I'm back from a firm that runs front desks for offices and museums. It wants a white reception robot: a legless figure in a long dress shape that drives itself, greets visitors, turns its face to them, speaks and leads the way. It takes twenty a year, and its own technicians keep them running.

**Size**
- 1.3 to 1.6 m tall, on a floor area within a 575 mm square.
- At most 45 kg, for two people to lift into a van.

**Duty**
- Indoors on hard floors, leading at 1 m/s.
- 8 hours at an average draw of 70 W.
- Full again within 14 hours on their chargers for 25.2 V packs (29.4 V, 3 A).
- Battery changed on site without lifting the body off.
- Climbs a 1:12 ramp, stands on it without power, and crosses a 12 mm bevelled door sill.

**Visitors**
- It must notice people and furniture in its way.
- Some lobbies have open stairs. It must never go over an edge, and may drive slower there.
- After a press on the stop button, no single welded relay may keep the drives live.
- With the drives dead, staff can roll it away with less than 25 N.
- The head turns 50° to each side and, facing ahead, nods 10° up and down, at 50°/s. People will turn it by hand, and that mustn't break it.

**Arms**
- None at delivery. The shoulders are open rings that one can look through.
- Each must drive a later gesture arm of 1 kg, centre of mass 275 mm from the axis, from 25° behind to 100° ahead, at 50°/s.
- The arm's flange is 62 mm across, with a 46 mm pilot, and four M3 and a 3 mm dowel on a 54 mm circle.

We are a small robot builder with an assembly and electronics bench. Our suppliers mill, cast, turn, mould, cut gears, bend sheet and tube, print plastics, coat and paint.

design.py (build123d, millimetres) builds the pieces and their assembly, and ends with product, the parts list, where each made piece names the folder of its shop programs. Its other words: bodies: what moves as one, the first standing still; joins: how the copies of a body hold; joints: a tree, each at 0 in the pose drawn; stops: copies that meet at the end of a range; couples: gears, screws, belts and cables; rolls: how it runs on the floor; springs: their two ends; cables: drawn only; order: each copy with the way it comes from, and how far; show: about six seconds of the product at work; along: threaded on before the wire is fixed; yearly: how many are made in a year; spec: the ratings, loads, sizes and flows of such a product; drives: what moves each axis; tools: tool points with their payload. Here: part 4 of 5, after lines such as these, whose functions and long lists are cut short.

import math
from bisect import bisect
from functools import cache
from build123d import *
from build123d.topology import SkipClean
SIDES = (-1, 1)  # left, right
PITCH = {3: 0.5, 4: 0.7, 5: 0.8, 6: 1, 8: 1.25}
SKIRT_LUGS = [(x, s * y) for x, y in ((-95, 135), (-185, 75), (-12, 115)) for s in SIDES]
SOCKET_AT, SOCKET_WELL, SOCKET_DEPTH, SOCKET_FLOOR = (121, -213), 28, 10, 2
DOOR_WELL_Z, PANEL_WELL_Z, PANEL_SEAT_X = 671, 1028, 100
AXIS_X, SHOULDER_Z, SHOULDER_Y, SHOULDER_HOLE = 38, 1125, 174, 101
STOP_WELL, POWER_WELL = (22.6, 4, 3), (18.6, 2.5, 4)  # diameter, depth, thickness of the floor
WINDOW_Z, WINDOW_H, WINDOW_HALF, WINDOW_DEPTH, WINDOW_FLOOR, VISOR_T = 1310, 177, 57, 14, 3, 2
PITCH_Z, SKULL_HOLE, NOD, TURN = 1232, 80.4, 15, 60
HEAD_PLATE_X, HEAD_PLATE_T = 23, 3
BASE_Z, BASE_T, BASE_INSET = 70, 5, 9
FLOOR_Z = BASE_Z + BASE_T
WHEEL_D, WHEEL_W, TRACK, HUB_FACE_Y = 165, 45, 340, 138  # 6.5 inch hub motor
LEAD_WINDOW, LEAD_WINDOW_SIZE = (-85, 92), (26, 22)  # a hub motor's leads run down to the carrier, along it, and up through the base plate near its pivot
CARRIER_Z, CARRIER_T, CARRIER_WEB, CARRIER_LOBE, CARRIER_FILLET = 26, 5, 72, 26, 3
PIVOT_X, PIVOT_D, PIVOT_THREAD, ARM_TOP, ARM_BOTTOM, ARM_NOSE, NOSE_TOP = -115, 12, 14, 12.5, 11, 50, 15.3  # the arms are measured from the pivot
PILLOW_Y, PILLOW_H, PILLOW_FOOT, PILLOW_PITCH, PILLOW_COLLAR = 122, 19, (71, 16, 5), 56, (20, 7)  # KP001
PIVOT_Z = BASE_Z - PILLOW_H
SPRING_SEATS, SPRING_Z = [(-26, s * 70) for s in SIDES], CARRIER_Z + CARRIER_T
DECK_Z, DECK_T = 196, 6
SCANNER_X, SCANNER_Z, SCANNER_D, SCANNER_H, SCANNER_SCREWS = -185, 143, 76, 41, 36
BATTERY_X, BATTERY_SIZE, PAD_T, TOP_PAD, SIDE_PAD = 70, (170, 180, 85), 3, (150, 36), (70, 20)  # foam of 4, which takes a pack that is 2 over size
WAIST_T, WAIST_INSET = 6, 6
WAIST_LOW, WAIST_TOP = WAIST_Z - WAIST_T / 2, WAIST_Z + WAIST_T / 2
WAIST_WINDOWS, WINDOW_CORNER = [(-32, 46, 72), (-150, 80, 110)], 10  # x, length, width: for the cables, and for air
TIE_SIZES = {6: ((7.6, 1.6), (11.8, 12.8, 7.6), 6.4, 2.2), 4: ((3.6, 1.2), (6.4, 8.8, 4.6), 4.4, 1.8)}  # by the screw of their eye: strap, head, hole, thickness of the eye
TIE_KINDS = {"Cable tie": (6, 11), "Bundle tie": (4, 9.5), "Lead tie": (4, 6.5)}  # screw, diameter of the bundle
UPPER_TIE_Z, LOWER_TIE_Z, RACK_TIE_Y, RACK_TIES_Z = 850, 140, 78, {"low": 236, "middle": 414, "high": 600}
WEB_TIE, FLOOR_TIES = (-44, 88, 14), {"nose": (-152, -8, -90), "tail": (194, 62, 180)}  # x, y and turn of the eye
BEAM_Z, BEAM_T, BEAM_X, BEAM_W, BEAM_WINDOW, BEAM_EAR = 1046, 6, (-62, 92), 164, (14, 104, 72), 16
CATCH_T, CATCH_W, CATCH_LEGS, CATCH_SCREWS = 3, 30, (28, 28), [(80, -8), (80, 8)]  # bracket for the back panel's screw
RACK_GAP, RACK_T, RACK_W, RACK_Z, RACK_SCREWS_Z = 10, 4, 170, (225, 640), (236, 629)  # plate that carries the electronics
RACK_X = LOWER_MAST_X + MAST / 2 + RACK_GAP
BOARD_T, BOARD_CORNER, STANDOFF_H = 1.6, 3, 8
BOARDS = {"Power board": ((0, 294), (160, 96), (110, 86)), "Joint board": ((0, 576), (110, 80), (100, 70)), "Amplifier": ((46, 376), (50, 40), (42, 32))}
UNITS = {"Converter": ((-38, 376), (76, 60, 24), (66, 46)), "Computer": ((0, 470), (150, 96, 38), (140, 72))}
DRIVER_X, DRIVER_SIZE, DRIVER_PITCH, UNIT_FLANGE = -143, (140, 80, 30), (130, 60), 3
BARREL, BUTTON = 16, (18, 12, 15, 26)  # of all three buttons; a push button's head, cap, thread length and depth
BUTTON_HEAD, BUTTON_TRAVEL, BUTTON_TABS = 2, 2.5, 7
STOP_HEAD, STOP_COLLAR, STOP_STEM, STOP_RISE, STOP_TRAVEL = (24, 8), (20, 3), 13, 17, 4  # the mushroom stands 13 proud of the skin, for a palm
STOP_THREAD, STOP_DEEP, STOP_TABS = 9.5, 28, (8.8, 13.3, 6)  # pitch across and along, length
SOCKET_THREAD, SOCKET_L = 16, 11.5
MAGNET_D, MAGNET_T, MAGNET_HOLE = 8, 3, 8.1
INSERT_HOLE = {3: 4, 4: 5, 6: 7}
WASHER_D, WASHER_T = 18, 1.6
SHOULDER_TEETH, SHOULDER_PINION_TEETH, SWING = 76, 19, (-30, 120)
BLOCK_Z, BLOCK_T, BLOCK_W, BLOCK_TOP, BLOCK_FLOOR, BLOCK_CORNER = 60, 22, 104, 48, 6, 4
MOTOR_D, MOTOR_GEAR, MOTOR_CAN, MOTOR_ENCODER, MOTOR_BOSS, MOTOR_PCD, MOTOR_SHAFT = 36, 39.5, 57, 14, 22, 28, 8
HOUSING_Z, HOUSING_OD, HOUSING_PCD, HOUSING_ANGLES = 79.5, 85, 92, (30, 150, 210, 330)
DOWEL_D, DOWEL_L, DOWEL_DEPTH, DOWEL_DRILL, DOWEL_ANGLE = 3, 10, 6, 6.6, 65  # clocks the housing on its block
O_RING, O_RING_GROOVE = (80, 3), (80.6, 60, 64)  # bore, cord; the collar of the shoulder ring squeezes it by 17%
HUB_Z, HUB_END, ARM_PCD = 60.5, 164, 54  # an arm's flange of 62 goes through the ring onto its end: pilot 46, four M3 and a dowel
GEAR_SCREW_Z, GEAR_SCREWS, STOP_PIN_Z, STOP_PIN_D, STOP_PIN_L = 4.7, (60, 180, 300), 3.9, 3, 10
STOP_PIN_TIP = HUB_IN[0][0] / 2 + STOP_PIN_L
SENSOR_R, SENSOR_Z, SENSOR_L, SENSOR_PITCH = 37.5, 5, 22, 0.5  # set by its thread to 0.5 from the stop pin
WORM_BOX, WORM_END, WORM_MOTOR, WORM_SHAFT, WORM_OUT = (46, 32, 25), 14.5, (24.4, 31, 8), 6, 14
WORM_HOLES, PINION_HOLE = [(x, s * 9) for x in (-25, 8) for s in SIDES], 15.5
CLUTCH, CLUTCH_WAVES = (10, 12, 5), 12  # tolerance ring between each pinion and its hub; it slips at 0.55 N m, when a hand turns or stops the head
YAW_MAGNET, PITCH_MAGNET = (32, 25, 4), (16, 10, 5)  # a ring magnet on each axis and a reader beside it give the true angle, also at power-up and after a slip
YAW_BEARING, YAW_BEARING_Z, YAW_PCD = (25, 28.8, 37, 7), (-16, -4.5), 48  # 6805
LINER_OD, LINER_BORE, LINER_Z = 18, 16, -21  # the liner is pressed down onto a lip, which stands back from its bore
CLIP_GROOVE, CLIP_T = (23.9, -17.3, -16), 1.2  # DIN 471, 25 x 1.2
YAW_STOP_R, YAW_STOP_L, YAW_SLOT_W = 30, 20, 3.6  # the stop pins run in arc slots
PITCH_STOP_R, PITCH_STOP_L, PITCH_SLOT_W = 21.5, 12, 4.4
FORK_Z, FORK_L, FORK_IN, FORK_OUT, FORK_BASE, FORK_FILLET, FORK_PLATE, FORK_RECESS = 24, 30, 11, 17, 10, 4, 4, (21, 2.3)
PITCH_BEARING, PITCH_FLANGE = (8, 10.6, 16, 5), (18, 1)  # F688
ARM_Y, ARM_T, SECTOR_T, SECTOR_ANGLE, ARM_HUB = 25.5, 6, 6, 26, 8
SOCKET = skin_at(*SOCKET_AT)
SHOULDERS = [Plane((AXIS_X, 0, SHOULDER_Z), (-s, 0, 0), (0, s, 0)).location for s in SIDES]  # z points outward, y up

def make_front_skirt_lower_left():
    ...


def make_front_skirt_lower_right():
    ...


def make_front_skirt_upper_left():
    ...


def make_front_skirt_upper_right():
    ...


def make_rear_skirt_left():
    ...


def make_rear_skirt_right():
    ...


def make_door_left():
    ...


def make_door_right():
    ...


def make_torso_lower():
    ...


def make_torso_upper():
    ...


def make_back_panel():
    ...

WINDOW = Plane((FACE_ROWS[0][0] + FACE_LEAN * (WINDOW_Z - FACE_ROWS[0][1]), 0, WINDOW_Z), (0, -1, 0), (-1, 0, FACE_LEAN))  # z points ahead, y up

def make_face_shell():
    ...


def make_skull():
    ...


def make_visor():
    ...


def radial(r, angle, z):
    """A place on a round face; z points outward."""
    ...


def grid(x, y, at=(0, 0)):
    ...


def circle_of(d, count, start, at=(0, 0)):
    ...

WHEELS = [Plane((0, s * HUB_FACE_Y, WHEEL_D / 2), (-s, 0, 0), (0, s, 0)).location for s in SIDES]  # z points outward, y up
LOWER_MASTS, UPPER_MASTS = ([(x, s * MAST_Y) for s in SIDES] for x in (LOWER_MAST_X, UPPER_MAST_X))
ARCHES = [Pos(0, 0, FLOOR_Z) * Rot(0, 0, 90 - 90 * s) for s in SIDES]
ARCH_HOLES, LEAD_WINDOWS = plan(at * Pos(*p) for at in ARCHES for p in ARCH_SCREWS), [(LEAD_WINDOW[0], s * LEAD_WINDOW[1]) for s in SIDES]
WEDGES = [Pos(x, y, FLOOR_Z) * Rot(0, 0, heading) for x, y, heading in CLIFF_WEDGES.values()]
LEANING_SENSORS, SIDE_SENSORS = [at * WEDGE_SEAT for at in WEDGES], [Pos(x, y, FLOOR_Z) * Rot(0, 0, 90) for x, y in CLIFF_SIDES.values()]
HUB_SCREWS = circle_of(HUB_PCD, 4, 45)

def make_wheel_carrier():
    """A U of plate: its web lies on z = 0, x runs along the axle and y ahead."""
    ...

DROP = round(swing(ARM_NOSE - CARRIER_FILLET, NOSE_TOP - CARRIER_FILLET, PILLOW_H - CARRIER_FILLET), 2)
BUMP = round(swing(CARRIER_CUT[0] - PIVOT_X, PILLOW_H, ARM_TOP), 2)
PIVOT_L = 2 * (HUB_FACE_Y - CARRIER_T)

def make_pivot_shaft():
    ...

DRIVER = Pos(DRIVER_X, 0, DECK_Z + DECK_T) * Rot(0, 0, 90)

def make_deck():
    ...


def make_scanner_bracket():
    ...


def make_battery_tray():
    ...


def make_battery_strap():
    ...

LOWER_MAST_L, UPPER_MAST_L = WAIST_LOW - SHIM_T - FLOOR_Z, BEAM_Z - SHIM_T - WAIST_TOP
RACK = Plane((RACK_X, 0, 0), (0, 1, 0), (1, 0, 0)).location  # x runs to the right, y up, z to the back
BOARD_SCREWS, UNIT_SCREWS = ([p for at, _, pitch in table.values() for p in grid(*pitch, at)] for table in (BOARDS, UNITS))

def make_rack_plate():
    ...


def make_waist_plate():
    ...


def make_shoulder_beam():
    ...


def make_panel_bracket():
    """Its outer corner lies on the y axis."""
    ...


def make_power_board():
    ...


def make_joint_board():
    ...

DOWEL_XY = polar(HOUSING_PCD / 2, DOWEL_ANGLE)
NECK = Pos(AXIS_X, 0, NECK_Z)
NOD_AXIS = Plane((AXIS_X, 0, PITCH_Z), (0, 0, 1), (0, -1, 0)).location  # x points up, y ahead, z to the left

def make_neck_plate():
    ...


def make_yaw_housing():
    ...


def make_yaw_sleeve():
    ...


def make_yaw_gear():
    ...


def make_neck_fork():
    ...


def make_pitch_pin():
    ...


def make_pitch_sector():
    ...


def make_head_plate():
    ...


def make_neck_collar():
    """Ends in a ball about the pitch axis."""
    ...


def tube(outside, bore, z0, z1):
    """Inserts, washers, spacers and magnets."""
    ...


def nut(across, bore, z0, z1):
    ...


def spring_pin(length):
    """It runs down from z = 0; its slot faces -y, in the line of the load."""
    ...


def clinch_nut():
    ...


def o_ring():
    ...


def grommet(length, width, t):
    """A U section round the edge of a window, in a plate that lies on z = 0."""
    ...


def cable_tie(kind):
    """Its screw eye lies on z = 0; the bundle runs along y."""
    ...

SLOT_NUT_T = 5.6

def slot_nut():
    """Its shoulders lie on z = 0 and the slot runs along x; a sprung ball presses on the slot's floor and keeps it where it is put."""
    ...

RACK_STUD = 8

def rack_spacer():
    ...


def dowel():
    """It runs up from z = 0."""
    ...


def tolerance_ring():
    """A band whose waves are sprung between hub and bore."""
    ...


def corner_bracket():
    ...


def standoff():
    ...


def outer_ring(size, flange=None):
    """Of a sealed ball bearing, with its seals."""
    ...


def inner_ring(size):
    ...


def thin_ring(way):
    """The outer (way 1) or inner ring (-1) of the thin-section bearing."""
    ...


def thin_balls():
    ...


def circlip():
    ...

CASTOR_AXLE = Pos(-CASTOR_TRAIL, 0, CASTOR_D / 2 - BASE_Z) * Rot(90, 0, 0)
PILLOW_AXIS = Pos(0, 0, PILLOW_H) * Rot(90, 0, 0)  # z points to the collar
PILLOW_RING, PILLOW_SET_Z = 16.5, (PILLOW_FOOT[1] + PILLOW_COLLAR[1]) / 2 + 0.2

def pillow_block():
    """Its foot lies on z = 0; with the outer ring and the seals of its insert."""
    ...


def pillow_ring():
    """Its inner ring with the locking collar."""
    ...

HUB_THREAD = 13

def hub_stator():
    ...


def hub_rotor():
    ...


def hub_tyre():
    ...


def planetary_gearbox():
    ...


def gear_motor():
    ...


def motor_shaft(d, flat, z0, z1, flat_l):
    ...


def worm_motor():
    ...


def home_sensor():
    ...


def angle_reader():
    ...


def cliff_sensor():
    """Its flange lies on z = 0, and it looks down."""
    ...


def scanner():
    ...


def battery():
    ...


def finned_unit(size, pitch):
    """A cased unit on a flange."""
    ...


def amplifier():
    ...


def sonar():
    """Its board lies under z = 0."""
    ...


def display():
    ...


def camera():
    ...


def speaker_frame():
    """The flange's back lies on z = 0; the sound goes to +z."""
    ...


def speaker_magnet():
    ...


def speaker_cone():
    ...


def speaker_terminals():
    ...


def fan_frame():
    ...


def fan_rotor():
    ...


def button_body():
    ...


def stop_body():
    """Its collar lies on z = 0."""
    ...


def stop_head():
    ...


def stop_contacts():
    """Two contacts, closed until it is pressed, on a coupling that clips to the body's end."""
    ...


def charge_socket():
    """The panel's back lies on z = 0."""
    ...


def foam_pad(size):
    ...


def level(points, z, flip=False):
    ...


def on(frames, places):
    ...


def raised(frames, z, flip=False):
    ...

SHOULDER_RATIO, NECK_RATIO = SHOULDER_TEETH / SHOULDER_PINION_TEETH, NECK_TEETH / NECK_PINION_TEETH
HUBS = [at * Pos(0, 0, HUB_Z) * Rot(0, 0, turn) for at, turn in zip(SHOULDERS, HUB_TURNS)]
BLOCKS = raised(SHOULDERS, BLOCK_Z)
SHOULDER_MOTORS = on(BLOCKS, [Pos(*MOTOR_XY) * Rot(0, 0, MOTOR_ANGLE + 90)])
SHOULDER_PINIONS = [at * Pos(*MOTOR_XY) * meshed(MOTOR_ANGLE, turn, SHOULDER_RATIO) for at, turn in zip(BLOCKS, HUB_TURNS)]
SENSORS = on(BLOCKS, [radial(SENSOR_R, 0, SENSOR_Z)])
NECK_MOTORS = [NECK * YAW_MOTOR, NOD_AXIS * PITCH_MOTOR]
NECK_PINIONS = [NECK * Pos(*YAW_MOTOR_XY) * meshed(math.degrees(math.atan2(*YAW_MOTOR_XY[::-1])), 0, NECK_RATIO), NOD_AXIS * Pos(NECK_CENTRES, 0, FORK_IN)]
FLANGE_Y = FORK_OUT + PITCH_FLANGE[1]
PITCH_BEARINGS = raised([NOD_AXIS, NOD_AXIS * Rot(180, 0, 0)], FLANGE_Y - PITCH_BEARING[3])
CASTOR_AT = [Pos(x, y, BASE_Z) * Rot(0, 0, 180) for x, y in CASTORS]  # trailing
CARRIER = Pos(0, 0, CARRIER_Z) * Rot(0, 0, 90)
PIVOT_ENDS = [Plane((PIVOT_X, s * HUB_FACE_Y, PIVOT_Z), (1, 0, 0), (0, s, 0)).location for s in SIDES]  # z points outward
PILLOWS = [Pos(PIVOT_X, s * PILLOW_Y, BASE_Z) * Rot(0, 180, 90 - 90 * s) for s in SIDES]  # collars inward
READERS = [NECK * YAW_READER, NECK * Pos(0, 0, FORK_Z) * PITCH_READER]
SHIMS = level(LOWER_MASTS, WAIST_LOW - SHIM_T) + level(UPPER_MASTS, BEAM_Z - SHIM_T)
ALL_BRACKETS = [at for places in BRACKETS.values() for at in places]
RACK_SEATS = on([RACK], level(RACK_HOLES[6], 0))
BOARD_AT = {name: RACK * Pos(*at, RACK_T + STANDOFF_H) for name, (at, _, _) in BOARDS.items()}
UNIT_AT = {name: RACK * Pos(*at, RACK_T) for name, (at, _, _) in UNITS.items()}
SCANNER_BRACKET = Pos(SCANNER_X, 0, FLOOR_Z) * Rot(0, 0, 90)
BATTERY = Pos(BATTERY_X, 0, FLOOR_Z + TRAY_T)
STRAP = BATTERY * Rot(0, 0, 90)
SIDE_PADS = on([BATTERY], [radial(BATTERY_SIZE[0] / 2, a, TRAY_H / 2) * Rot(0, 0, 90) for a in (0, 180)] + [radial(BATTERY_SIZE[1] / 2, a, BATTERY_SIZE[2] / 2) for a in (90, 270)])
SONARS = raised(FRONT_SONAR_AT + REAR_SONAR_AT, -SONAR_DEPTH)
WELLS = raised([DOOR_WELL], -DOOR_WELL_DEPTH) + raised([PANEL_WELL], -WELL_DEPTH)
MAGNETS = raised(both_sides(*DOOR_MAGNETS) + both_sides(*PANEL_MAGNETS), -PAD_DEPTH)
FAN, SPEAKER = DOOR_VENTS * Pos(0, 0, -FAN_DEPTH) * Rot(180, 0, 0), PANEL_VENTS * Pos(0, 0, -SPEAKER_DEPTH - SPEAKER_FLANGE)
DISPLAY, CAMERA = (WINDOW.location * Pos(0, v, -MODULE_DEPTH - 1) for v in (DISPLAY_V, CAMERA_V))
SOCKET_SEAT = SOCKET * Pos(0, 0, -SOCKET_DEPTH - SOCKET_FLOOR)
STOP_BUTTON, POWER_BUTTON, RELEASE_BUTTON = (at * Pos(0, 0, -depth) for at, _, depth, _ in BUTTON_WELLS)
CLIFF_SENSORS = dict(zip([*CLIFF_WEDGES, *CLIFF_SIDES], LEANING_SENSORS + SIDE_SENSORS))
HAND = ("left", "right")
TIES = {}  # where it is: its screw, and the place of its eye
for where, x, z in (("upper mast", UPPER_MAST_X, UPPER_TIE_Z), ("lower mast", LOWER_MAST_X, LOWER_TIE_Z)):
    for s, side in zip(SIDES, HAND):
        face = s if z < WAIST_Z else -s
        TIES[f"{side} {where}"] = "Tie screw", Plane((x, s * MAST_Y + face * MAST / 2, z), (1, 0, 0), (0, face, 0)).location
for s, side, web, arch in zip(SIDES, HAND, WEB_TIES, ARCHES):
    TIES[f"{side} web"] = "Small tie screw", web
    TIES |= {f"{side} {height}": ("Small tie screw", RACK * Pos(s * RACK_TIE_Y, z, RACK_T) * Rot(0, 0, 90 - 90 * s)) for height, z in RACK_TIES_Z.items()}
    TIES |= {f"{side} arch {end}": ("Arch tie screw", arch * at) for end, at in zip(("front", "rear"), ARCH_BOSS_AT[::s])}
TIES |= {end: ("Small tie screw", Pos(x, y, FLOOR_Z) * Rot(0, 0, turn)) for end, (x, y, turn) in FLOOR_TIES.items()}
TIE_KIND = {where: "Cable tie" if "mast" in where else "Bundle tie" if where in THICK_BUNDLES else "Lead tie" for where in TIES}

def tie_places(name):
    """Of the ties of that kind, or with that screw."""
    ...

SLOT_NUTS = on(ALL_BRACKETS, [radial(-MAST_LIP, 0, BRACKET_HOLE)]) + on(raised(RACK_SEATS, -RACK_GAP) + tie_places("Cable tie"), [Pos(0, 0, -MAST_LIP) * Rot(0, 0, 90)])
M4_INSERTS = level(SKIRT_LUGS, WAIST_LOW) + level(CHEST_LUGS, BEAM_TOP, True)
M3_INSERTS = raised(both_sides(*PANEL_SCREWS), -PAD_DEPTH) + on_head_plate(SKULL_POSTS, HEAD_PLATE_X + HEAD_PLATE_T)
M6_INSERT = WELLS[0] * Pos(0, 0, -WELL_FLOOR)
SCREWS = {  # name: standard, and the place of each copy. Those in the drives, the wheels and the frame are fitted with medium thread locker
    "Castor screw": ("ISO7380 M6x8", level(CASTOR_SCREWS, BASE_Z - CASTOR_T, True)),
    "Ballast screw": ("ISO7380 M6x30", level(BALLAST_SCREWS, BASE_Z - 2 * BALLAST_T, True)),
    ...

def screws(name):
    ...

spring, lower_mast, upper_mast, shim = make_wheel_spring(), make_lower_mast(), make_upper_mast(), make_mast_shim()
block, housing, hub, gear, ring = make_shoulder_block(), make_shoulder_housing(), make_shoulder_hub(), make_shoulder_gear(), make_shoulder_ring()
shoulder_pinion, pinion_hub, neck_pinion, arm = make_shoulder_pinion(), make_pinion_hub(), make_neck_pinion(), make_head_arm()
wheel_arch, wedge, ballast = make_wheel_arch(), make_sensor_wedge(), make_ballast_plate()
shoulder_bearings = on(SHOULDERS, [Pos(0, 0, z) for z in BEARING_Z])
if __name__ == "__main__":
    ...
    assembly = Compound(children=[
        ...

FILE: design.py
        CARRIER * make_wheel_carrier(),  # Wheel carrier-1
        PIVOT_ENDS[0] * Pos(0, 0, -CARRIER_T - PIVOT_L) * make_pivot_shaft(),  # Pivot shaft-1
        *[at * pillow_block() for at in PILLOWS],  # Pillow block
        *[at * PILLOW_AXIS * pillow_ring() for at in PILLOWS],  # Pillow block inner ring
        *[at * hub_stator() for at in WHEELS],  # Hub motor stator
        *[at * hub_rotor() for at in WHEELS],  # Hub motor rotor
        *[at * hub_tyre() for at in WHEELS],  # Tyre
        *[at * spring for at in level(SPRING_SEATS, SPRING_Z)],  # Wheel spring
        *[at * wheel_arch for at in ARCHES],  # Wheel arch
        *[at * grommet(*LEAD_WINDOW_SIZE, BASE_T) for at in level(LEAD_WINDOWS, BASE_Z)],  # Base grommet
        *[at * wedge for at in WEDGES],  # Sensor wedge
        *[at * cliff_sensor() for at in CLIFF_SENSORS.values()],  # Cliff sensor
        SCANNER_BRACKET * make_scanner_bracket(),  # Scanner bracket-1
        Pos(SCANNER_X, 0, SCANNER_Z) * scanner(),  # Laser scanner-1
        Pos(BATTERY_X, 0, FLOOR_Z) * make_battery_tray(),  # Battery tray-1
        BATTERY * battery(),  # Battery-1
        STRAP * Pos(0, 0, BATTERY_SIZE[2]) * foam_pad(TOP_PAD),  # Battery pad-1
        *[at * foam_pad(SIDE_PAD) for at in SIDE_PADS],  # Battery side pad
        STRAP * make_battery_strap(),  # Battery strap-1
        *[at * lower_mast for at in level(LOWER_MASTS, FLOOR_Z)],  # Lower mast
        *[at * upper_mast for at in level(UPPER_MASTS, WAIST_TOP)],  # Upper mast
        *[at * shim for at in SHIMS],  # Mast shim
        *[at * corner_bracket() for at in ALL_BRACKETS],  # Corner bracket
        *[at * slot_nut() for at in SLOT_NUTS],  # Slot nut
        Pos(0, 0, DECK_Z) * make_deck(),  # Deck-1
        DRIVER * finned_unit(DRIVER_SIZE, DRIVER_PITCH),  # Wheel driver-1
        RACK * make_rack_plate(),  # Rack plate-1
        *[at * rack_spacer() for at in raised(RACK_SEATS, -RACK_GAP)],  # Rack spacer
        *[at * standoff() for at in on([RACK], level(BOARD_SCREWS, RACK_T))],  # Standoff
        BOARD_AT["Power board"] * make_power_board(),  # Power board-1
        BOARD_AT["Joint board"] * make_joint_board(),  # Joint board-1
        BOARD_AT["Amplifier"] * amplifier(),  # Amplifier-1
        UNIT_AT["Converter"] * finned_unit(*UNITS["Converter"][1:]),  # Converter-1
        UNIT_AT["Computer"] * finned_unit(*UNITS["Computer"][1:]),  # Computer-1
        make_front_skirt_lower_left(),  # Front skirt lower left-1
        make_front_skirt_lower_right(),  # Front skirt lower right-1
        make_front_skirt_upper_left(),  # Front skirt upper left-1
        make_front_skirt_upper_right(),  # Front skirt upper right-1
        make_rear_skirt_left(),  # Rear skirt left-1
        make_rear_skirt_right(),  # Rear skirt right-1
        make_door_left(),  # Door left-1
        make_door_right(),  # Door right-1
        *[at * sonar() for at in SONARS],  # Sonar
        SOCKET_SEAT * charge_socket(),  # Charge socket-1
        SOCKET_SEAT * nut(18, SOCKET_THREAD + 0.08, SOCKET_FLOOR, SOCKET_FLOOR + 2),  # Charge socket nut-1
        FAN * fan_frame(),  # Fan frame-1
        FAN * fan_rotor(),  # Fan rotor-1
        Pos(0, 0, WAIST_LOW) * make_waist_plate(),  # Waist plate-1
        Pos(0, 0, BEAM_Z) * make_shoulder_beam(),  # Shoulder beam-1
        Pos(WAIST_WINDOWS[0][0], 0, WAIST_LOW) * grommet(*WAIST_WINDOWS[0][1:], WAIST_T),  # Waist grommet-1
        Pos(BEAM_WINDOW[0], 0, BEAM_Z) * grommet(*BEAM_WINDOW[1:], BEAM_T),  # Beam grommet-1
        *[at * cable_tie("Cable tie") for at in tie_places("Cable tie")],  # Cable tie
        *[at * cable_tie("Bundle tie") for at in tie_places("Bundle tie")],  # Bundle tie
        *[at * cable_tie("Lead tie") for at in tie_places("Lead tie")],  # Lead tie
        Pos(PANEL_SEAT_X, 0, BEAM_Z) * make_panel_bracket(),  # Panel bracket-1
        radial(PANEL_SEAT_X - CATCH_T, 0, PANEL_WELL_Z) * Rot(180, 0, 0) * clinch_nut(),  # Clinch nut-1
        make_torso_lower(),  # Torso lower-1
        make_torso_upper(),  # Torso upper-1
        make_back_panel(),  # Back panel-1
        SPEAKER * speaker_frame(),  # Loudspeaker frame-1
        SPEAKER * speaker_magnet(),  # Loudspeaker magnet-1
        SPEAKER * speaker_cone(),  # Loudspeaker cone-1
        SPEAKER * speaker_terminals(),  # Loudspeaker terminals-1
        STOP_BUTTON * stop_body(),  # Stop button body-1
        STOP_BUTTON * stop_head(),  # Stop button-1
        STOP_BUTTON * Pos(0, 0, -STOP_WELL[2]) * nut(19, BARREL + 0.08, -4, 0),  # Stop button nut-1
        STOP_BUTTON * stop_contacts(),  # Stop button contacts-1
        POWER_BUTTON * button_body(),  # Power button body-1
        POWER_BUTTON * tube(BUTTON[1], 0, BUTTON_HEAD - 2.5, BUTTON_HEAD + 0.3),  # Power button-1
        POWER_BUTTON * Pos(0, 0, 2 - POWER_WELL[2]) * nut(18, BARREL + 0.08, -5, -2),  # Power button nut-1
        RELEASE_BUTTON * button_body(),  # Brake release button body-1
        RELEASE_BUTTON * tube(BUTTON[1], 0, BUTTON_HEAD - 2.5, BUTTON_HEAD + 0.3),  # Brake release button-1
        RELEASE_BUTTON * Pos(0, 0, 2 - POWER_WELL[2]) * nut(18, BARREL + 0.08, -5, -2),  # Brake release button nut-1
        *[at * block for at in BLOCKS],  # Shoulder block
        *[at * dowel() for at in on(BLOCKS, level([DOWEL_XY], BLOCK_T - DOWEL_DEPTH))],  # Housing dowel
        *[at * planetary_gearbox() for at in SHOULDER_MOTORS],  # Shoulder gearbox
        *[at * gear_motor() for at in SHOULDER_MOTORS],  # Shoulder motor
        *[at * motor_shaft(MOTOR_SHAFT, 7, -7, 20, 15) for at in SHOULDER_PINIONS],  # Shoulder motor shaft
        *[at * shoulder_pinion for at in SHOULDER_PINIONS],  # Shoulder pinion
        *[at * home_sensor() for at in SENSORS],  # Home switch
        *[at * nut(8, 5, 0, 2.5) for at in raised(SENSORS, BLOCK_W / 2 - SENSOR_R)],  # Home switch nut
        *[at * housing for at in raised(SHOULDERS, HOUSING_Z)],  # Shoulder housing
        *[at * thin_ring(1) for at in shoulder_bearings],  # Shoulder bearing outer ring
        *[at * thin_balls() for at in shoulder_bearings],  # Shoulder bearing balls
        *[at * thin_ring(-1) for at in shoulder_bearings],  # Shoulder bearing inner ring
        *[at * hub for at in HUBS],  # Shoulder hub
        *[at * gear for at in HUBS],  # Shoulder gear
        *[at * spring_pin(STOP_PIN_L) for at in on(HUBS, [radial(STOP_PIN_TIP, 0, STOP_PIN_Z)])],  # Shoulder stop pin
        *[at * o_ring() for at in raised(SHOULDERS, HOUSING_Z + sum(O_RING_GROOVE[1:]) / 2)],  # Shoulder O-ring
        *[at * ring for at in raised(SHOULDERS, SHOULDER_Y)],  # Shoulder ring
        NECK * make_neck_plate(),  # Neck plate-1
        NECK * make_yaw_housing(),  # Yaw housing-1
        *[NECK * Pos(0, 0, z) * outer_ring(YAW_BEARING) for z in YAW_BEARING_Z],  # Yaw bearing outer ring
        *[NECK * Pos(0, 0, z) * inner_ring(YAW_BEARING) for z in YAW_BEARING_Z],  # Yaw bearing inner ring
        NECK * make_yaw_sleeve(),  # Yaw sleeve-1
        NECK * Pos(0, 0, CLIP_GROOVE[1] + 0.05) * circlip(),  # Circlip-1
        NECK * tube(LINER_OD, LINER_BORE, LINER_Z, FORK_Z + FORK_BASE),  # Cable liner-1
        NECK * make_yaw_gear(),  # Yaw gear-1
        NECK * Pos(-YAW_STOP_R, 0, YAW_STOP_L) * spring_pin(YAW_STOP_L),  # Yaw stop pin-1
        *[at * worm_motor() for at in NECK_MOTORS],  # Neck motor
        *[at * motor_shaft(WORM_SHAFT, 5.5, -WORM_BOX[2], WORM_OUT, 11) for at in NECK_PINIONS],  # Neck motor shaft
        *[at * pinion_hub for at in NECK_PINIONS],  # Pinion hub
        *[at * tolerance_ring() for at in raised(NECK_PINIONS, WORM_OUT - CLUTCH[2] - 0.5)],  # Tolerance ring
        *[at * neck_pinion for at in NECK_PINIONS],  # Neck pinion
        NECK * Pos(0, 0, CLIP_GROOVE[1]) * tube(*YAW_MAGNET[:2], -YAW_MAGNET[2], 0),  # Yaw magnet-1
        NOD_AXIS * Pos(0, 0, -FLANGE_Y - 1) * tube(*PITCH_MAGNET[:2], -PITCH_MAGNET[2], 0),  # Pitch magnet-1
        *[at * angle_reader() for at in READERS],  # Angle reader

        NECK * Pos(0, 0, FORK_Z) * make_neck_fork(),  # Neck fork-1
        NOD_AXIS * Pos(PITCH_STOP_R, 0, FORK_IN + PITCH_STOP_L) * spring_pin(PITCH_STOP_L),  # Pitch stop pin-1
        *[at * outer_ring(PITCH_BEARING, PITCH_FLANGE) for at in PITCH_BEARINGS],  # Pitch bearing outer ring
        *[at * inner_ring(PITCH_BEARING) for at in PITCH_BEARINGS],  # Pitch bearing inner ring
        NOD_AXIS * Pos(0, 0, ARM_Y) * Rot(180, 0, 0) * make_pitch_pin(),  # Pitch pin-1
        NOD_AXIS * Pos(0, 0, FLANGE_Y) * tube(10.5, 8.1, 0, ARM_Y - SECTOR_T - FLANGE_Y),  # Pitch shim-1
        NOD_AXIS * Pos(0, 0, ARM_Y - SECTOR_T) * make_pitch_sector(),  # Pitch sector-1
        *[NOD_AXIS * Pos(0, 0, z) * arm for z in (ARM_Y, -ARM_Y - ARM_T)],  # Head arm
        NECK * make_neck_collar(),  # Neck collar-1
        Pos(HEAD_PLATE_X - RACK_X) * RACK * make_head_plate(),  # Head plate-1
        make_skull(),  # Skull-1
        make_face_shell(),  # Face shell-1
        WINDOW.location * Pos(0, 0, -WINDOW_DEPTH) * make_visor(),  # Visor-1
        DISPLAY * display(),  # Display-1
        CAMERA * camera(),  # Camera-1
        *[at * tube(INSERT_HOLE[3], 3, -6, 0) for at in M3_INSERTS],  # Insert M3
        *[at * tube(INSERT_HOLE[4], 4, -8, 0) for at in M4_INSERTS],  # Insert M4
        M6_INSERT * tube(INSERT_HOLE[6], 6, -10, 0),  # Insert M6-1
        *[at * tube(MAGNET_D, 0, 0, MAGNET_T) for at in raised(MAGNETS, -MAGNET_T) + MAGNETS],  # Magnet
        *[at * tube(WASHER_D, 6.4, 0, WASHER_T) for at in WELLS],  # Cover washer
        *screws("Castor screw"),  # Castor screw
        *screws("Ballast screw"),  # Ballast screw
        *screws("Hub motor screw"),  # Hub motor screw
        *screws("Pivot screw"),  # Pivot screw
        *screws("Pivot set screw"),  # Pivot set screw
        *screws("Pillow block screw"),  # Pillow block screw
        *screws("Spring seat screw"),  # Spring seat screw
        *screws("Cliff sensor screw"),  # Cliff sensor screw
        *screws("Leaning sensor screw"),  # Leaning sensor screw
        *screws("Wedge screw"),  # Wedge screw
        *screws("Arch screw"),  # Arch screw
        *screws("Scanner screw"),  # Scanner screw
        *screws("Scanner bracket screw"),  # Scanner bracket screw
        *screws("Strap screw"),  # Strap screw
        *screws("Mast screw"),  # Mast screw
        *screws("Bracket screw"),  # Bracket screw
        *screws("Driver screw"),  # Driver screw
        *screws("Rack screw"),  # Rack screw
        *screws("Unit screw"),  # Unit screw
        *screws("Board screw"),  # Board screw
        *screws("Hem screw"),  # Hem screw
        *screws("Sonar screw"),  # Sonar screw
        *screws("Waist screw"),  # Waist screw
        *screws("Torso screw"),  # Torso screw
        *screws("Tie screw"),  # Tie screw
        *screws("Small tie screw"),  # Small tie screw
        *screws("Arch tie screw"),  # Arch tie screw
        *screws("Block screw"),  # Block screw
        *screws("Shoulder motor screw"),  # Shoulder motor screw
        *screws("Shoulder set screw"),  # Shoulder set screw
        *screws("Gear screw"),  # Gear screw
        *screws("Housing screw"),  # Housing screw
        *screws("Neck plate screw"),  # Neck plate screw
        *screws("Yaw housing screw"),  # Yaw housing screw
        *screws("Yaw motor screw"),  # Yaw motor screw
        *screws("Pitch motor screw"),  # Pitch motor screw
        *screws("Neck set screw"),  # Neck set screw
        *screws("Angle reader screw"),  # Angle reader screw
        *screws("Fork screw"),  # Fork screw
        *screws("Sector screw"),  # Sector screw
        *screws("Pin screw"),  # Pin screw
        *screws("Collar screw"),  # Collar screw
        *screws("Head plate screw"),  # Head plate screw
        *screws("Face screw"),  # Face screw
        *screws("Module screw"),  # Module screw
        *screws("Panel bracket screw"),  # Panel bracket screw
        *screws("Fan screw"),  # Fan screw
        *screws("Speaker screw"),  # Speaker screw
        *screws("Cover screw"),  # Cover screw
        *screws("Panel screw"),  # Panel screw
    ])


# ================================================================ The product
def xyz(where):
    return [round(v, 3) + 0.0 for v in (where.position if isinstance(where, Location) else where)]


def way(at):
    return xyz(at.z_axis.direction)


def point(at, x=0, y=0, z=0):
    return Vector((at * Pos(x, y, z)).position)


def copies(name, *numbers):
    return [f"{name}-{n}" for n in numbers]


def first(name, count):
    return copies(name, *range(1, count + 1))


def share(name, k, each):
    """The copies that belong to the k-th of several like groups."""
    return copies(name, *range(k * each + 1, k * each + each + 1))


def tie_copies(where):
    """A tie and its screw."""
    held_by, at = TIES[where]
    return [f"{name}-{tie_places(name).index(at) + 1}" for name in (TIE_KIND[where], held_by)]


def made(name, material, finish, **more):
    return {name: {"folder": name.lower().replace(" ", "_"), "material": material, "finish": finish, **more}}


def bought(name, what, material, finish, grams, **more):
    return {name: {"bought": what, "material": material, "finish": finish, "grams": grams, **more}}


def thread(d, z0, z1, at=(0, 0), male=False, pitch=None):
    return {"male": male, "d": d, "pitch": pitch or PITCH[d], "from": [*at, z0], "to": [*at, z1]}


ALUMINIUM, SHEET, WHITE = "aluminium 6061-T6", "aluminium 5052-H32", "white paint"
SHELLS = ["Front skirt lower left", "Front skirt lower right", "Front skirt upper left", "Front skirt upper right", "Rear skirt left", "Rear skirt right",
          "Door left", "Door right", "Torso lower", "Torso upper", "Back panel", "Neck collar", "Skull", "Face shell"]
PLATES = ["Deck", "Rack plate", "Waist plate", "Shoulder beam", "Neck plate", "Head plate", "Head arm"]
CASTOR = "swivel castor, top plate 60 x 60, 50 x 20 rubber, 40 kg"
HUB_MOTOR = "brushless hub motor 6.5 inch, 24 V, 5 A, 5 N m, 180 rpm, with spring-applied brake 3 N m 7 W, Hall sensors, encoder and tyre"
PILLOW = "pillow block KP001, shaft 12, 19 high, bolts 56 apart"
GEAR_MOTOR = "planetary gear motor 36 mm, 24 V, 110 rpm, 1.5 N m, encoder"
WORM_GEAR_MOTOR = "worm gear motor 24 V 30 rpm, 0.5 N m, 46 x 32, shaft 6 mm, with Hall encoder"
THIN = "thin section bearing 60 x 78 x 10, radial, 11.4 kN"
FLANGED = "flanged ball bearing F688, 8 x 16 x 5"
FAN_NAME = "axial fan 60 x 60 x 25, 24 V, 38 m3/h"
LOUDSPEAKER = "full-range loudspeaker 66 x 66 x 33, 8 ohm, 5 W"
GX = "GX aviation connector, 16 mm panel socket, 3 pins, 125 V, 7 A"
PUSH = "panel push button 16 mm, momentary, flush, 3 A"
EMERGENCY_STOP = "emergency stop button 16 mm, 24 mm head, twist release, 2 NC"

PIECES = {}
for entry in [
    *(made(name, "PA12", WHITE) for name in SHELLS),
    made("Shoulder ring", "PA12", "#14308c paint"),
    *(made(name, "PA12", "white plastic") for name in ("Wheel arch", "Sensor wedge")),
    made("Visor", "acrylic", "smoked grey clear"),
    *(made(name, ALUMINIUM, "aluminium") for name in PLATES + ["Shoulder block", "Yaw housing", "Yaw sleeve", "Neck fork"]),
    *(made(name, "aluminium 6063-T6", "aluminium") for name in ("Lower mast", "Upper mast")),
    *(made(name, ALUMINIUM, "black anodised aluminium") for name in ("Shoulder housing", "Shoulder hub")),
    *(made(name, SHEET, "aluminium") for name in ("Scanner bracket", "Mast shim")),
    *(made(name, "mild steel S235", "zinc steel") for name in ("Base plate", "Ballast plate", "Wheel carrier", "Battery tray", "Battery strap", "Panel bracket")),
    *(made(name, "stainless steel 303", "stainless steel") for name in ("Pivot shaft", "Pitch pin", "Pinion hub")),
    made("Wheel spring", "spring steel", "blackened steel"),
    *(made(name, "steel C45", "blackened steel") for name in ("Shoulder gear", "Shoulder pinion", "Yaw gear")),
    made("Neck pinion", "brass C360", "brass"),
    made("Pitch sector", "mild steel S235", "blackened steel"),
    *(made(name, "FR4", "green") for name in ("Power board", "Joint board")),
    bought("Castor plate", CASTOR, "zinc steel", "zinc steel", 86),
    bought("Castor fork", CASTOR, "zinc steel", "zinc steel", 93),
    bought("Castor wheel", CASTOR, "rubber", "grey", 33),
    bought("Pillow block", PILLOW, "zinc alloy", "zinc alloy", 62),
    bought("Pillow block inner ring", PILLOW, "bearing steel", "ground steel", 21,
           threads=[{**thread(4, 0, 0), "from": [0, PILLOW_COLLAR[0] / 2, PILLOW_SET_Z], "to": [0, PIVOT_D / 2, PILLOW_SET_Z]}]),
    bought("Hub motor stator", HUB_MOTOR, "steel", "steel", 1650, threads=[thread(6, 0, HUB_THREAD, at) for at in HUB_SCREWS]),
    bought("Hub motor rotor", HUB_MOTOR, "aluminium", "dark grey paint", 800),
    bought("Tyre", HUB_MOTOR, "rubber", "black rubber", 350),
    bought("Laser scanner", "laser scanner 905 nm, single plane, 20 m, 5 V 2.5 W, USB", "PC", "black plastic", 190,
           threads=[thread(3, 0, 6, at) for at in grid(SCANNER_SCREWS, SCANNER_SCREWS)]),
    bought("Battery", "lithium-ion battery pack 25.2 V 28 Ah, with protection board and thermistor, 30 A", "cells in a PVC sleeve", "blue plastic", 4400),
    bought("Battery pad", "self-adhesive EPDM foam pad 150 x 36 x 4", "foam", "black foam", 3),
    bought("Battery side pad", "self-adhesive EPDM foam pad 70 x 20 x 4", "foam", "black foam", 0.8),
    bought("Cliff sensor", "infrared cliff sensor, time of flight, beam 4 degrees, 100 readings a second, 5 V 20 mA, addressed I2C with checksum", "ABS", "black plastic", 5),
    bought("Corner bracket", "corner bracket for profile 30, slot 8, 28 x 28 x 28", "aluminium", "aluminium", 20),
    bought("Slot nut", "T-slot nut for profile 30, slot 8, M6, with sprung ball, steel", "mild steel", "zinc steel", 9.7, threads=[thread(6, 1.2, -SLOT_NUT_T)]),
    bought("Wheel driver", "two-channel brushless hub motor driver 24 V, 2 x 15 A, CAN", "aluminium", "black paint", 420),
    bought("Rack spacer", "male-female hexagon standoff M6 x 10 + 8, 13 across flats, steel", "mild steel", "zinc steel", 11.4,
           threads=[thread(6, 0, -RACK_STUD, male=True), thread(6, RACK_GAP, 1.5)]),
    bought("Standoff", "male-female hexagon standoff M3 x 8 + 6, 5.5 across flats, brass", "brass", "brass", 1.78,
           threads=[thread(3, -0.75, -6, male=True), thread(3, STANDOFF_H, 2)]),
    bought("Amplifier", "class D amplifier module 12 V, 5 W into 8 ohm", "FR4", "blue", 20),
    bought("Converter", "DC/DC converter 24 V to 12 V 5 A, cased", "aluminium", "aluminium", 160),
    bought("Computer", "fanless computer 12 V 25 W with wireless, CAN and inertial sensor", "aluminium", "dark grey paint", 620),
    bought("Sonar", "ultrasonic range sensor module 40 kHz, 5 V 15 mA, bus", "FR4", "black plastic", 7),
    bought("Charge socket", GX, "zinc alloy, nickel plated", "nickel", 12.2, threads=[thread(SOCKET_THREAD, 0, SOCKET_L, male=True, pitch=1)]),
    bought("Charge socket nut", GX, "brass, nickel plated", "nickel", 1.4, threads=[thread(SOCKET_THREAD, 2, 4, pitch=1)]),
    bought("Fan frame", FAN_NAME, "pbt, glass-filled", "black plastic", 38),
    bought("Fan rotor", FAN_NAME, "pbt, glass-filled, on a steel ring magnet", "dark grey plastic", 26),
    bought("Loudspeaker frame", LOUDSPEAKER, "zinc steel", "zinc steel", 88),
    bought("Loudspeaker magnet", LOUDSPEAKER, "hard ferrite", "black ferrite", 47),
    bought("Loudspeaker cone", LOUDSPEAKER, "paper", "black paper", 2.2, flexible=True),
    bought("Loudspeaker terminals", LOUDSPEAKER, "tinned brass on fibre board", "tin", 0.5),
    bought("Stop button body", EMERGENCY_STOP, "pa6", "yellow plastic", 3, threads=[thread(BARREL, -0.5, -STOP_THREAD, male=True, pitch=1)]),
    bought("Stop button", EMERGENCY_STOP, "pa6", "red plastic", 4),
    bought("Stop button nut", EMERGENCY_STOP, "pa6", "grey plastic", 0.6, threads=[thread(BARREL, 0, -4, pitch=1)]),
    bought("Stop button contacts", EMERGENCY_STOP, "pa6", "grey plastic", 5),
    *(part for name in ("Power button", "Brake release button") for part in (
        bought(f"{name} body", PUSH, "stainless steel 304", "blackened steel", 13.7, threads=[thread(BARREL, 0, -BUTTON[2], male=True, pitch=1)]),
        bought(name, PUSH, "stainless steel 304", "blackened steel", 2.3),
        bought(f"{name} nut", PUSH, "nickel brass", "nickel", 2.4, threads=[thread(BARREL, -2, -5, pitch=1)]))),
    bought("Shoulder motor", GEAR_MOTOR, "zinc steel", "grey zinc steel", 227),
    bought("Shoulder gearbox", GEAR_MOTOR, "steel and zinc", "steel", 181.7, threads=[thread(3, 0, -7, at) for at in circle_of(MOTOR_PCD, 4, 45)]),
    bought("Shoulder motor shaft", GEAR_MOTOR, "steel C45", "steel", 11),
    bought("Home switch", "inductive proximity switch M5 x 0.5, 1.5 mm, 24 V, NPN", "stainless steel 304", "stainless steel", 4,
           threads=[thread(5, 0, SENSOR_L, male=True, pitch=SENSOR_PITCH)]),
    bought("Shoulder bearing outer ring", THIN, "bearing steel", "ground steel", 48.6),
    bought("Shoulder bearing inner ring", THIN, "bearing steel", "ground steel", 42.7),
    bought("Shoulder bearing balls", THIN, "steel balls in a brass cage", "brass", 11.9),
    bought("Circlip", "shaft circlip DIN 471 25 x 1.2, groove 23.9 x 1.3", "spring steel", "blackened spring steel", 1.8),
    bought("Cable liner", "PTFE tube 18 x 16, as a cable bush", "PTFE", "white plastic", 6.2),
    bought("Neck motor", WORM_GEAR_MOTOR, "zinc alloy", "zinc alloy", 155, threads=[thread(3, 0, -5, at) for at in WORM_HOLES]),
    bought("Neck motor shaft", WORM_GEAR_MOTOR, "steel", "steel", 8.6),
    bought("Tolerance ring", "tolerance ring 10 x 12 x 5, as a torque limiter, slips at 0.55 N m", "stainless spring steel", "stainless steel", 0.5, flexible=True),
    *(bought(f"{name} magnet", "ring magnet {} x {} x {}, magnetised across, neodymium".format(*size), "neodymium", "nickel", grams)
      for name, size, grams in (("Yaw", YAW_MAGNET, 9.3), ("Pitch", PITCH_MAGNET, 4.6))),
    bought("Angle reader", "side-shaft magnetic angle sensor, absolute, 12 bit, 5 V 15 mA, PWM", "PBT", "black plastic", 2.5),
    bought("Pitch bearing outer ring", FLANGED, "bearing steel", "ground steel", 3.2),
    bought("Pitch bearing inner ring", FLANGED, "bearing steel", "ground steel", 1.4),
    bought("Pitch shim", "spacer ring 8 x 10.5 x 1.5, steel", "steel", "steel", 0.4),  # picked to take up the end play
    bought("Display", "display module 5.5 inch, 1080 x 1920, 5 V 2 W", "glass", "black glass", 85),
    bought("Camera", "USB camera module 1280 x 720 with two microphones, 5 V 1 W", "FR4", "black plastic", 8),
    bought("Cover washer", "large or penny washer ISO7093 M6, 18 x 1.6, black steel", "mild steel", "blackened steel", 2.79),
    *(bought(f"{name} stop pin", f"slotted spring pin ISO 8752 3 x {length}, heavy duty, 6.32 kN", "spring steel", "oiled spring steel", grams, flexible=True)
      for name, length, grams in (("Shoulder", STOP_PIN_L, 0.33), ("Yaw", YAW_STOP_L, 0.66), ("Pitch", PITCH_STOP_L, 0.39))),
    *(bought(f"{name} grommet", f"edge grommet strip for {t} mm plate, EPDM, cut to length", "rubber EPDM", "black rubber", grams)
      for name, t, grams in (("Waist", WAIST_T, 4), ("Beam", BEAM_T, 6), ("Base", BASE_T, 1.3))),
    *(bought(kind, f"screw-mount nylon cable tie, {TIE_SIZES[size][0][0]} wide, M{size} eye, drawn tight round {bundle} mm and cut off", "pa66", "natural white nylon", grams)
      for (kind, (size, bundle)), grams in zip(TIE_KINDS.items(), (2.2, 0.55, 0.5))),
    *({name: {"bought": what}} for name, what in {
        "Home switch nut": "ISO4035 M5x0.5", "Clinch nut": "CLINCH M6", "Shoulder O-ring": "ORING 80x3", "Magnet": "MAGNET 8x3", "Housing dowel": f"ISO2338 {DOWEL_D}x{DOWEL_L}",
        "Yaw bearing outer ring": "BEARING 6805", "Yaw bearing inner ring": "BEARING 6805",
        "Insert M3": "INSERT M3x6", "Insert M4": "INSERT M4x8", "Insert M6": "INSERT M6x10"}.items()),
    *({name: {"bought": standard}} for name, (standard, _) in SCREWS.items()),
]:
    PIECES.update(entry)
PIECES["Cover screw"]["finish"] = "blackened steel"

# ---- Bodies and joints
BODIES, JOINTS, COUPLES, DRIVES = {"frame": ["Base plate-1"]}, [], [], []


def joint(name, kind, parent, members, at, axis, **more):
    """A body, and the joint of the same name on which it moves."""
    BODIES[name] = members
    JOINTS.append({"name": name, "type": kind, "on": parent, "moves": name, "at": xyz(at), "axis": axis, **more})


joint("carrier", "hinge", "frame", ["Wheel carrier-1", "Pivot shaft-1", *first("Hub motor screw", 8), *tie_copies("left web"), *tie_copies("right web"), *(
    copy for name in ("Hub motor stator", "Pillow block inner ring", "Pivot screw", "Pivot set screw", "Spring seat screw") for copy in first(name, 2))],
      (PIVOT_X, 0, PIVOT_Z), [0, 1, 0], range=[-BUMP, DROP], holds_by="load")
STOPS = [{"joint": "carrier", "at": at, "between": ["Wheel carrier-1", "Base plate-1"]} for at in (-BUMP, DROP)]
SPRINGS = [{"copy": f"Wheel spring-{n}", "from": ["carrier", [*at, SPRING_Z]], "to": ["frame", [*at, BASE_Z]]} for n, at in enumerate(SPRING_SEATS, 1)]
for k, side in enumerate(HAND):
    n, s = k + 1, SIDES[k]
    joint(f"{side} wheel", "hinge", "carrier", [f"Hub motor rotor-{n}", f"Tyre-{n}"], (0, s * TRACK / 2, WHEEL_D / 2), [0, -1, 0])
    joint(f"{side} shoulder", "hinge", "frame", [f"Shoulder hub-{n}", f"Shoulder gear-{n}", f"Shoulder stop pin-{n}", *share("Gear screw", k, 3),
                                                 *share("Shoulder bearing inner ring", k, 2)], HUBS[k] * Pos(0, 0, HUB_END - HUB_Z), [0, 1, 0], range=list(SWING))
    joint(f"{side} shoulder motor", "hinge", "frame", [f"Shoulder motor shaft-{n}", f"Shoulder pinion-{n}", f"Shoulder set screw-{n}"], SHOULDER_MOTORS[k], [0, 1, 0])
    COUPLES.append({"follows": f"{side} shoulder motor", "drive": f"{side} shoulder", "ratio": -SHOULDER_RATIO, "between": [f"Shoulder pinion-{n}", f"Shoulder gear-{n}"]})
    DRIVES += [{"joint": f"{side} wheel", "by": [f"Hub motor stator-{n}", f"Hub motor rotor-{n}"], "rated": 5, "peak": 12, "speed": 700, "brake": True},
               {"joint": f"{side} shoulder", "by": [f"Shoulder gearbox-{n}", f"Shoulder motor shaft-{n}"], "rated": 5.5, "peak": 9, "speed": 60}]
for n, at in enumerate(CASTOR_AT, 1):
    joint(f"castor {n}", "hinge", "frame", [f"Castor fork-{n}"], at, [0, 0, 1])
    joint(f"castor wheel {n}", "hinge", f"castor {n}", [f"Castor wheel-{n}"], at * CASTOR_AXLE, [0, -1, 0])
joint("head yaw", "hinge", "frame", ["Yaw sleeve-1", "Yaw gear-1", "Yaw stop pin-1", "Pitch stop pin-1", "Circlip-1", "Cable liner-1", "Neck fork-1", "Neck collar-1", "Neck motor-2",
                                     *first("Yaw bearing inner ring", 2), *first("Pitch bearing outer ring", 2), *first("Fork screw", 4),
                                     *first("Collar screw", 2), *first("Pitch motor screw", 4), "Yaw magnet-1", "Angle reader-2", *copies("Angle reader screw", 3, 4)],
      NECK, [0, 0, 1], range=[-TURN, TURN])
# The clutches slip at 30 N under the chin, and a hand pushes the head free. It nods through its whole range within 15 degrees of straight ahead;
# further round, the controller limits the nod by the two angle readers, so that the chin clears the shoulders
joint("head pitch", "hinge", "head yaw", ["Pitch pin-1", "Pitch magnet-1", "Pitch shim-1", "Pitch sector-1", "Head plate-1", "Skull-1", "Face shell-1", "Visor-1", "Display-1", "Camera-1",
                                          *first("Head arm", 2), *first("Pitch bearing inner ring", 2), *first("Sector screw", 2), *first("Pin screw", 2),
                                          *first("Head plate screw", 8), *first("Face screw", 4), *first("Module screw", 6), *copies("Insert M3", 3, 4, 5, 6)],
      NOD_AXIS, [0, 1, 0], range=[-NOD, NOD])
for n, (name, parent, axis, gear_name) in enumerate((("head yaw", "frame", [0, 0, 1], "Yaw gear-1"), ("head pitch", "head yaw", [0, 1, 0], "Pitch sector-1")), 1):
    joint(f"{name} motor", "hinge", parent, [f"{part}-{n}" for part in ("Neck motor shaft", "Pinion hub", "Tolerance ring", "Neck pinion", "Neck set screw")],
          NECK_PINIONS[n - 1], axis)
    COUPLES.append({"follows": f"{name} motor", "drive": name, "ratio": -NECK_RATIO, "between": [f"Neck pinion-{n}", gear_name]})
    DRIVES.append({"joint": name, "by": [f"Neck motor-{n}", f"Neck motor shaft-{n}"], "rated": 1.4, "peak": 1.6, "speed": 60})  # the peak is the clutch's
joint("fan", "hinge", "frame", ["Fan rotor-1"], FAN, way(FAN))
for name, at, travel in (("Stop button", STOP_BUTTON, STOP_TRAVEL), ("Power button", POWER_BUTTON, BUTTON_TRAVEL), ("Brake release button", RELEASE_BUTTON, BUTTON_TRAVEL)):
    joint(name.lower(), "slide", "frame", [f"{name}-1"], at, way(at * Rot(180, 0, 0)), range=[0, travel], holds_by=[f"{name}-1", f"{name} body-1"])

MAGNET_HOLDERS = ["Rear skirt left-1", "Rear skirt right-1", "Torso lower-1", "Torso lower-1", "Door left-1", "Door right-1", "Back panel-1", "Back panel-1"]
JOINS = [
    *([f"{a}-1", f"{b}-1", "glue"] for a, b in (
        ("Front skirt lower left", "Front skirt lower right"), ("Front skirt upper left", "Front skirt upper right"),
        ("Front skirt lower left", "Front skirt upper left"), ("Front skirt lower right", "Front skirt upper right"),
        ("Rear skirt left", "Rear skirt right"), ("Door left", "Door right"), ("Torso lower", "Torso upper"),
        ("Visor", "Face shell"), ("Battery pad", "Battery strap"), ("Yaw magnet", "Yaw sleeve"), ("Pitch magnet", "Pitch pin"))),
    *([f"Battery side pad-{n}", "Battery tray-1" if n <= 2 else "Battery strap-1", "glue"] for n in range(1, 5)),
    *([f"Magnet-{n}", holder, "glue"] for n, holder in enumerate(MAGNET_HOLDERS, 1)),
    *([f"Magnet-{n}", f"Magnet-{n + 4}", "magnet"] for n in range(1, 5)),
    *([f"Shoulder {name}-{n}", f"Shoulder O-ring-{n}", "press"] for name in ("ring", "housing") for n in (1, 2)),
    *([f"Tolerance ring-{n}", f"{name}-{n}", "press"] for name in ("Pinion hub", "Neck pinion") for n in (1, 2)),
    *([f"Housing dowel-{n}", f"Shoulder block-{n}", "press"] for n in (1, 2)),
    # Bearings sit against shoulders, in light press seats with retaining compound
    *([name, f"Shoulder {seat}-{k + 1}", "press"] for k in (0, 1) for which, seat in (("outer", "housing"), ("inner", "hub"))
      for name in share(f"Shoulder bearing {which} ring", k, 2)),
    *([f"{axis} bearing {which} ring-{n}", seat, "press"] for n in (1, 2) for axis, which, seat in (
        ("Yaw", "inner", "Yaw sleeve-1"), ("Pitch", "outer", "Neck fork-1"))),
    ["Yaw bearing outer ring-1", "Yaw housing-1", "press"],
    ["Yaw bearing outer ring-2", "Yaw housing-1", "glue"],  # a slip seat, whose play the retaining compound fills
    *([name, "Pitch pin-1", "glue"] for name in first("Pitch bearing inner ring", 2)),  # slip seats with retaining compound, between the pin's shoulder and the shim
    *([f"Shoulder stop pin-{n}", f"Shoulder gear-{n}", "press"] for n in (1, 2)),
    *([name, "Yaw sleeve-1", "press"] for name in ("Yaw stop pin-1", "Cable liner-1")),
    ["Pitch stop pin-1", "Neck fork-1", "press"],
    ["Clinch nut-1", "Panel bracket-1", "press"],
    ["Circlip-1", "Yaw sleeve-1", "snap"],
    ["Waist grommet-1", "Waist plate-1", "snap"],
    ["Beam grommet-1", "Shoulder beam-1", "snap"],
    *([name, "Base plate-1", "snap"] for name in first("Base grommet", 2)),
    *([f"Insert M4-{n}", f"Front skirt upper {HAND[1 - n % 2]}-1" if n <= len(SKIRT_LUGS) else "Torso upper-1", "press"] for n in range(1, len(M4_INSERTS) + 1)),
    *([f"Insert M3-{n}", "Torso upper-1" if n <= 2 else "Skull-1", "press"] for n in range(1, len(M3_INSERTS) + 1)),
    ["Insert M6-1", "Front skirt upper left-1", "press"],
]

# ---- Order of assembly
ABOVE, BELOW, AHEAD, BEHIND, LEFT, RIGHT = [0, 0, 1], [0, 0, -1], [-1, 0, 0], [1, 0, 0], [0, -1, 0], [0, 1, 0]


def put(names, direction=None, travel=None):
    step = {"put": [names] if isinstance(names, str) else names}
    return {**step, "from": direction, "travel": travel} if direction else step


def along(name, places, numbers, travel, flip=False):
    """Steps that bring these copies in, each along its own axis."""
    steps = {}
    for n in numbers:
        direction = way(places[n - 1] * Rot(180 * flip, 0, 0))
        steps.setdefault(tuple(direction), put([], direction, travel))["put"].append(f"{name}-{n}")
    return list(steps.values())


def drive(name, start=1, end=None):
    """Steps that drive these screws."""
    standard, places = SCREWS[name]
    return along(name, places, range(start, (end or len(places)) + 1), float(standard.split("x")[-1]) + 4)


def group(name, *steps):
    return {"group": name, "steps": list(steps)}


def tie_steps(*places):
    """The ties are screwed on open, and drawn tight when their leads are laid."""
    return [put(copy, way(TIES[where][1]), 14) for where in places for copy in tie_copies(where)]


def arch_steps(k):
    n, side = k + 1, HAND[k]
    return [group(f"arch {n}", put(f"Wheel arch-{n}"), *tie_steps(f"{side} arch front", f"{side} arch rear")), put(f"@arch {n}", ABOVE, 110), *drive("Arch screw", 2 * n - 1, 2 * n)]


def wedge_steps(n):
    return [group(f"wedge {n}", put(f"Sensor wedge-{n}"), put(f"Cliff sensor-{n}", way(LEANING_SENSORS[n - 1]), 12), *drive("Leaning sensor screw", 2 * n - 1, 2 * n)),
            put(f"@wedge {n}", ABOVE, 20)]


def bracket_steps(pair):
    """Two corner brackets and their screws."""
    return [*along("Corner bracket", ALL_BRACKETS, (2 * pair + 1, 2 * pair + 2), 30), *drive("Bracket screw", 4 * pair + 1, 4 * pair + 4)]


def wheel_steps(k):
    n = k + 1
    return [put([f"Hub motor stator-{n}", f"Hub motor rotor-{n}", f"Tyre-{n}"], way(WHEELS[k]), 20), *drive("Hub motor screw", 4 * k + 1, 4 * k + 4)]


def clutch_steps(n, side):
    return [group(f"pinion {n}", put(f"Pinion hub-{n}"), put(f"Tolerance ring-{n}", side, 8), put(f"Neck pinion-{n}", side, 8)),
            put(f"@pinion {n}", side, 16), *drive("Neck set screw", n, n)]


def yaw_bearing_step(n, travel):
    """The lower bearing is pressed into the housing and the upper onto the sleeve; the sleeve is then pressed home over a tube under the lower inner ring."""
    return put([f"Yaw bearing {which} ring-{n}" for which in ("outer", "inner")], BELOW, travel)


def motor_steps(k):
    n, inward = k + 1, way(SHOULDERS[1 - k])
    return [group(f"gear motor {n}", put([f"Shoulder gearbox-{n}", f"Shoulder motor-{n}", f"Shoulder motor shaft-{n}"]), put(f"Shoulder pinion-{n}", way(SHOULDERS[k]), 20),
                  *drive("Shoulder set screw", n, n)),
            group(f"block {n}", put(f"Shoulder block-{n}"), put(f"Housing dowel-{n}", way(SHOULDERS[k]), 10),
                  put(f"@gear motor {n}", inward, 25), *drive("Shoulder motor screw", 4 * k + 1, 4 * k + 4),
                  put(f"Home switch-{n}", way(SENSORS[k]), 20), put(f"Home switch nut-{n}", way(SENSORS[k]), 12))]


def cartridge_steps(k):
    n, outward, inward = k + 1, way(SHOULDERS[k]), way(SHOULDERS[1 - k])

    def bearing(m):
        return [f"Shoulder bearing {part}-{2 * k + m}" for part in ("outer ring", "balls", "inner ring")]
    return [group(f"spindle {n}", put(f"Shoulder hub-{n}"), put(bearing(2), inward, 100)),
            group(f"cartridge {n}", put(f"Shoulder housing-{n}"), put(f"Shoulder O-ring-{n}", outward, 20), put(f"@spindle {n}", outward, 100), put(bearing(1), inward, 36),
                  put(f"Shoulder gear-{n}", inward, 25), *drive("Gear screw", 3 * k + 1, 3 * k + 3), put(f"Shoulder stop pin-{n}", xyz(HUBS[k].x_axis.direction), 14)),
            put(f"@cartridge {n}", outward, 130), *drive("Housing screw", 4 * k + 1, 4 * k + 4), put(f"Shoulder ring-{n}", outward, 50)]


def upper_mast_steps(k):
    n = k + 1
    return [group(f"upper mast {n}", put(f"Upper mast-{n}"), put(f"Slot nut-{12 + n}", BELOW, 140), *tie_steps(f"{HAND[k]} upper mast")),
            put(f"@upper mast {n}", ABOVE, 20)]


def sonar_steps(start, end):
    return [*along("Sonar", SONARS, range(start, end + 1), 12, flip=True), *drive("Sonar screw", 2 * start - 1, 2 * end)]


def magnet_steps(*numbers):
    return along("Magnet", MAGNETS * 2, numbers, 5, flip=numbers[0] > len(MAGNETS))


def button_steps(name, at, depth):
    """On the bench, where the nut is reached through the open waist."""
    return [put([f"{name} body-1", f"{name}-1"], way(at), 45), {"put": [f"{name} nut-1"], "path": [xyz(at.z_axis.direction * -depth), [0, 0, -60]]}]


ORDER = [
    put("Base plate-1"), put(first("Base grommet", 2), ABOVE, 12),
    *(put([f"Castor {part}-{n}" for part in ("plate", "fork", "wheel")], BELOW, 20) for n in range(1, 5)), *drive("Castor screw"),
    *drive("Spring seat screw", 3, 4),
    put("Ballast plate-1", BELOW, 20), put("Ballast plate-2", BELOW, 20), *drive("Ballast screw"),
    group("carrier", put("Wheel carrier-1"), *drive("Spring seat screw", 1, 2), *tie_steps("left web", "right web"),
          group("pivot", put("Pivot shaft-1"), *(put([f"Pillow block-{n}", f"Pillow block inner ring-{n}"], side, 40) for n, side in ((1, LEFT), (2, RIGHT)))),
          put("@pivot", ABOVE, 60), *drive("Pivot screw"), *drive("Pivot set screw"), *wheel_steps(0), *wheel_steps(1), put(first("Wheel spring", 2), ABOVE, 20)),
    put("@carrier", BELOW, 110), *drive("Pillow block screw"),
    *(step for n in range(1, len(WEDGES) + 1) for step in wedge_steps(n)), *drive("Wedge screw"),
    put(first("Cliff sensor", len(CLIFF_SENSORS))[len(WEDGES):], ABOVE, 12), *drive("Cliff sensor screw"), *tie_steps(*FLOOR_TIES),
    group("scanner", put("Scanner bracket-1"), put("Laser scanner-1", ABOVE, 10), *drive("Scanner screw")),
    put("@scanner", ABOVE, 20), *drive("Scanner bracket screw"),
    group("tray", put("Battery tray-1"), put(copies("Battery side pad", 1, 2), ABOVE, 30)), put("@tray", ABOVE, 130),
    put("Battery-1", ABOVE, 130),  # in service the strap is unscrewed through the door's opening, and the pack lifted out there
    group("strap", put("Battery strap-1"), put("Battery pad-1", BELOW, 95), put(copies("Battery side pad", 3, 4), BELOW, 85)),
    put("@strap", ABOVE, 100), *drive("Strap screw"),
    put(first("Lower mast", 2), ABOVE, 20), *drive("Mast screw", 1, 2),
    put(copies("Slot nut", 15, 16), ABOVE, LOWER_MAST_L + 10), *tie_steps("left lower mast", "right lower mast"), *arch_steps(0), *arch_steps(1),
    put(copies("Slot nut", 1, 2, 3, 4, 9, 10), ABOVE, LOWER_MAST_L + 10), put(copies("Slot nut", 11, 12), ABOVE, 110),
    *bracket_steps(0),
    group("deck", put("Deck-1"), *along("Corner bracket", ALL_BRACKETS, (3, 4), 30), *drive("Bracket screw", 5, 5), *drive("Bracket screw", 7, 7)),
    put("@deck", ABOVE, 540), *drive("Bracket screw", 6, 6), *drive("Bracket screw", 8, 8),
    put("Wheel driver-1", ABOVE, 20), *drive("Driver screw"),
    group("rack", put("Rack plate-1"), put(first("Standoff", 12), BEHIND, 10), put([f"{name}-1" for name in (*BOARDS, *UNITS)], BEHIND, 20),
          *drive("Board screw"), *drive("Unit screw"), *tie_steps(*(f"{side} {height}" for side in HAND for height in RACK_TIES_Z))),
    put(first("Rack spacer", 4), BEHIND, 20), put("@rack", BEHIND, 40), *drive("Rack screw"),
    group("upper front", put("Front skirt upper left-1"), put("Front skirt upper right-1", RIGHT, 20)),
    group("front skirt", put("Front skirt lower left-1"), put("Front skirt lower right-1", RIGHT, 20), put("@upper front", ABOVE, 20),
          put(first("Insert M4", len(SKIRT_LUGS)), ABOVE, 16), put("Insert M6-1", way(M6_INSERT), 25), *sonar_steps(1, 4)),
    {"put": ["@front skirt"], "path": [[-85, 0, 0], [0, 0, 720]]}, *drive("Hem screw", 1, 6),
    group("rear skirt", put("Rear skirt left-1"), put("Rear skirt right-1", RIGHT, 20), *magnet_steps(1, 2), *sonar_steps(5, 6),
          put("Charge socket-1", way(SOCKET * Rot(180, 0, 0)), 16), put("Charge socket nut-1", way(SOCKET), 14)),
    put("@rear skirt", BEHIND, 280), *drive("Hem screw", 7, 12),
    *motor_steps(0), *motor_steps(1),

    group("fork", put("Neck fork-1"), *(put([f"Pitch bearing {which} ring-{n}" for which in ("outer", "inner")], side, 8) for n, side in ((1, LEFT), (2, RIGHT))),
          put(["Neck motor-2", "Neck motor shaft-2"], RIGHT, 30), *drive("Pitch motor screw"), *clutch_steps(2, LEFT),
          put("Pitch stop pin-1", LEFT, 14), put("Pitch pin-1", RIGHT, 50), put("Pitch shim-1", LEFT, 10),
          put("Pitch magnet-1", RIGHT, 10), put("Angle reader-2", RIGHT, 12), *drive("Angle reader screw", 3, 4),
          group("sector", put("Head arm-1"), put("Pitch sector-1", RIGHT, 10), *drive("Sector screw")), put("@sector", LEFT, 12),
          put("Head arm-2", RIGHT, 10), *drive("Pin screw")),
    group("sleeve", put("Yaw sleeve-1"), put("Yaw gear-1", BELOW, 36), put("Yaw stop pin-1", BELOW, 24), put("Cable liner-1", ABOVE, 50),
          put("@fork", ABOVE, 14), *drive("Fork screw"), yaw_bearing_step(2, 30)),
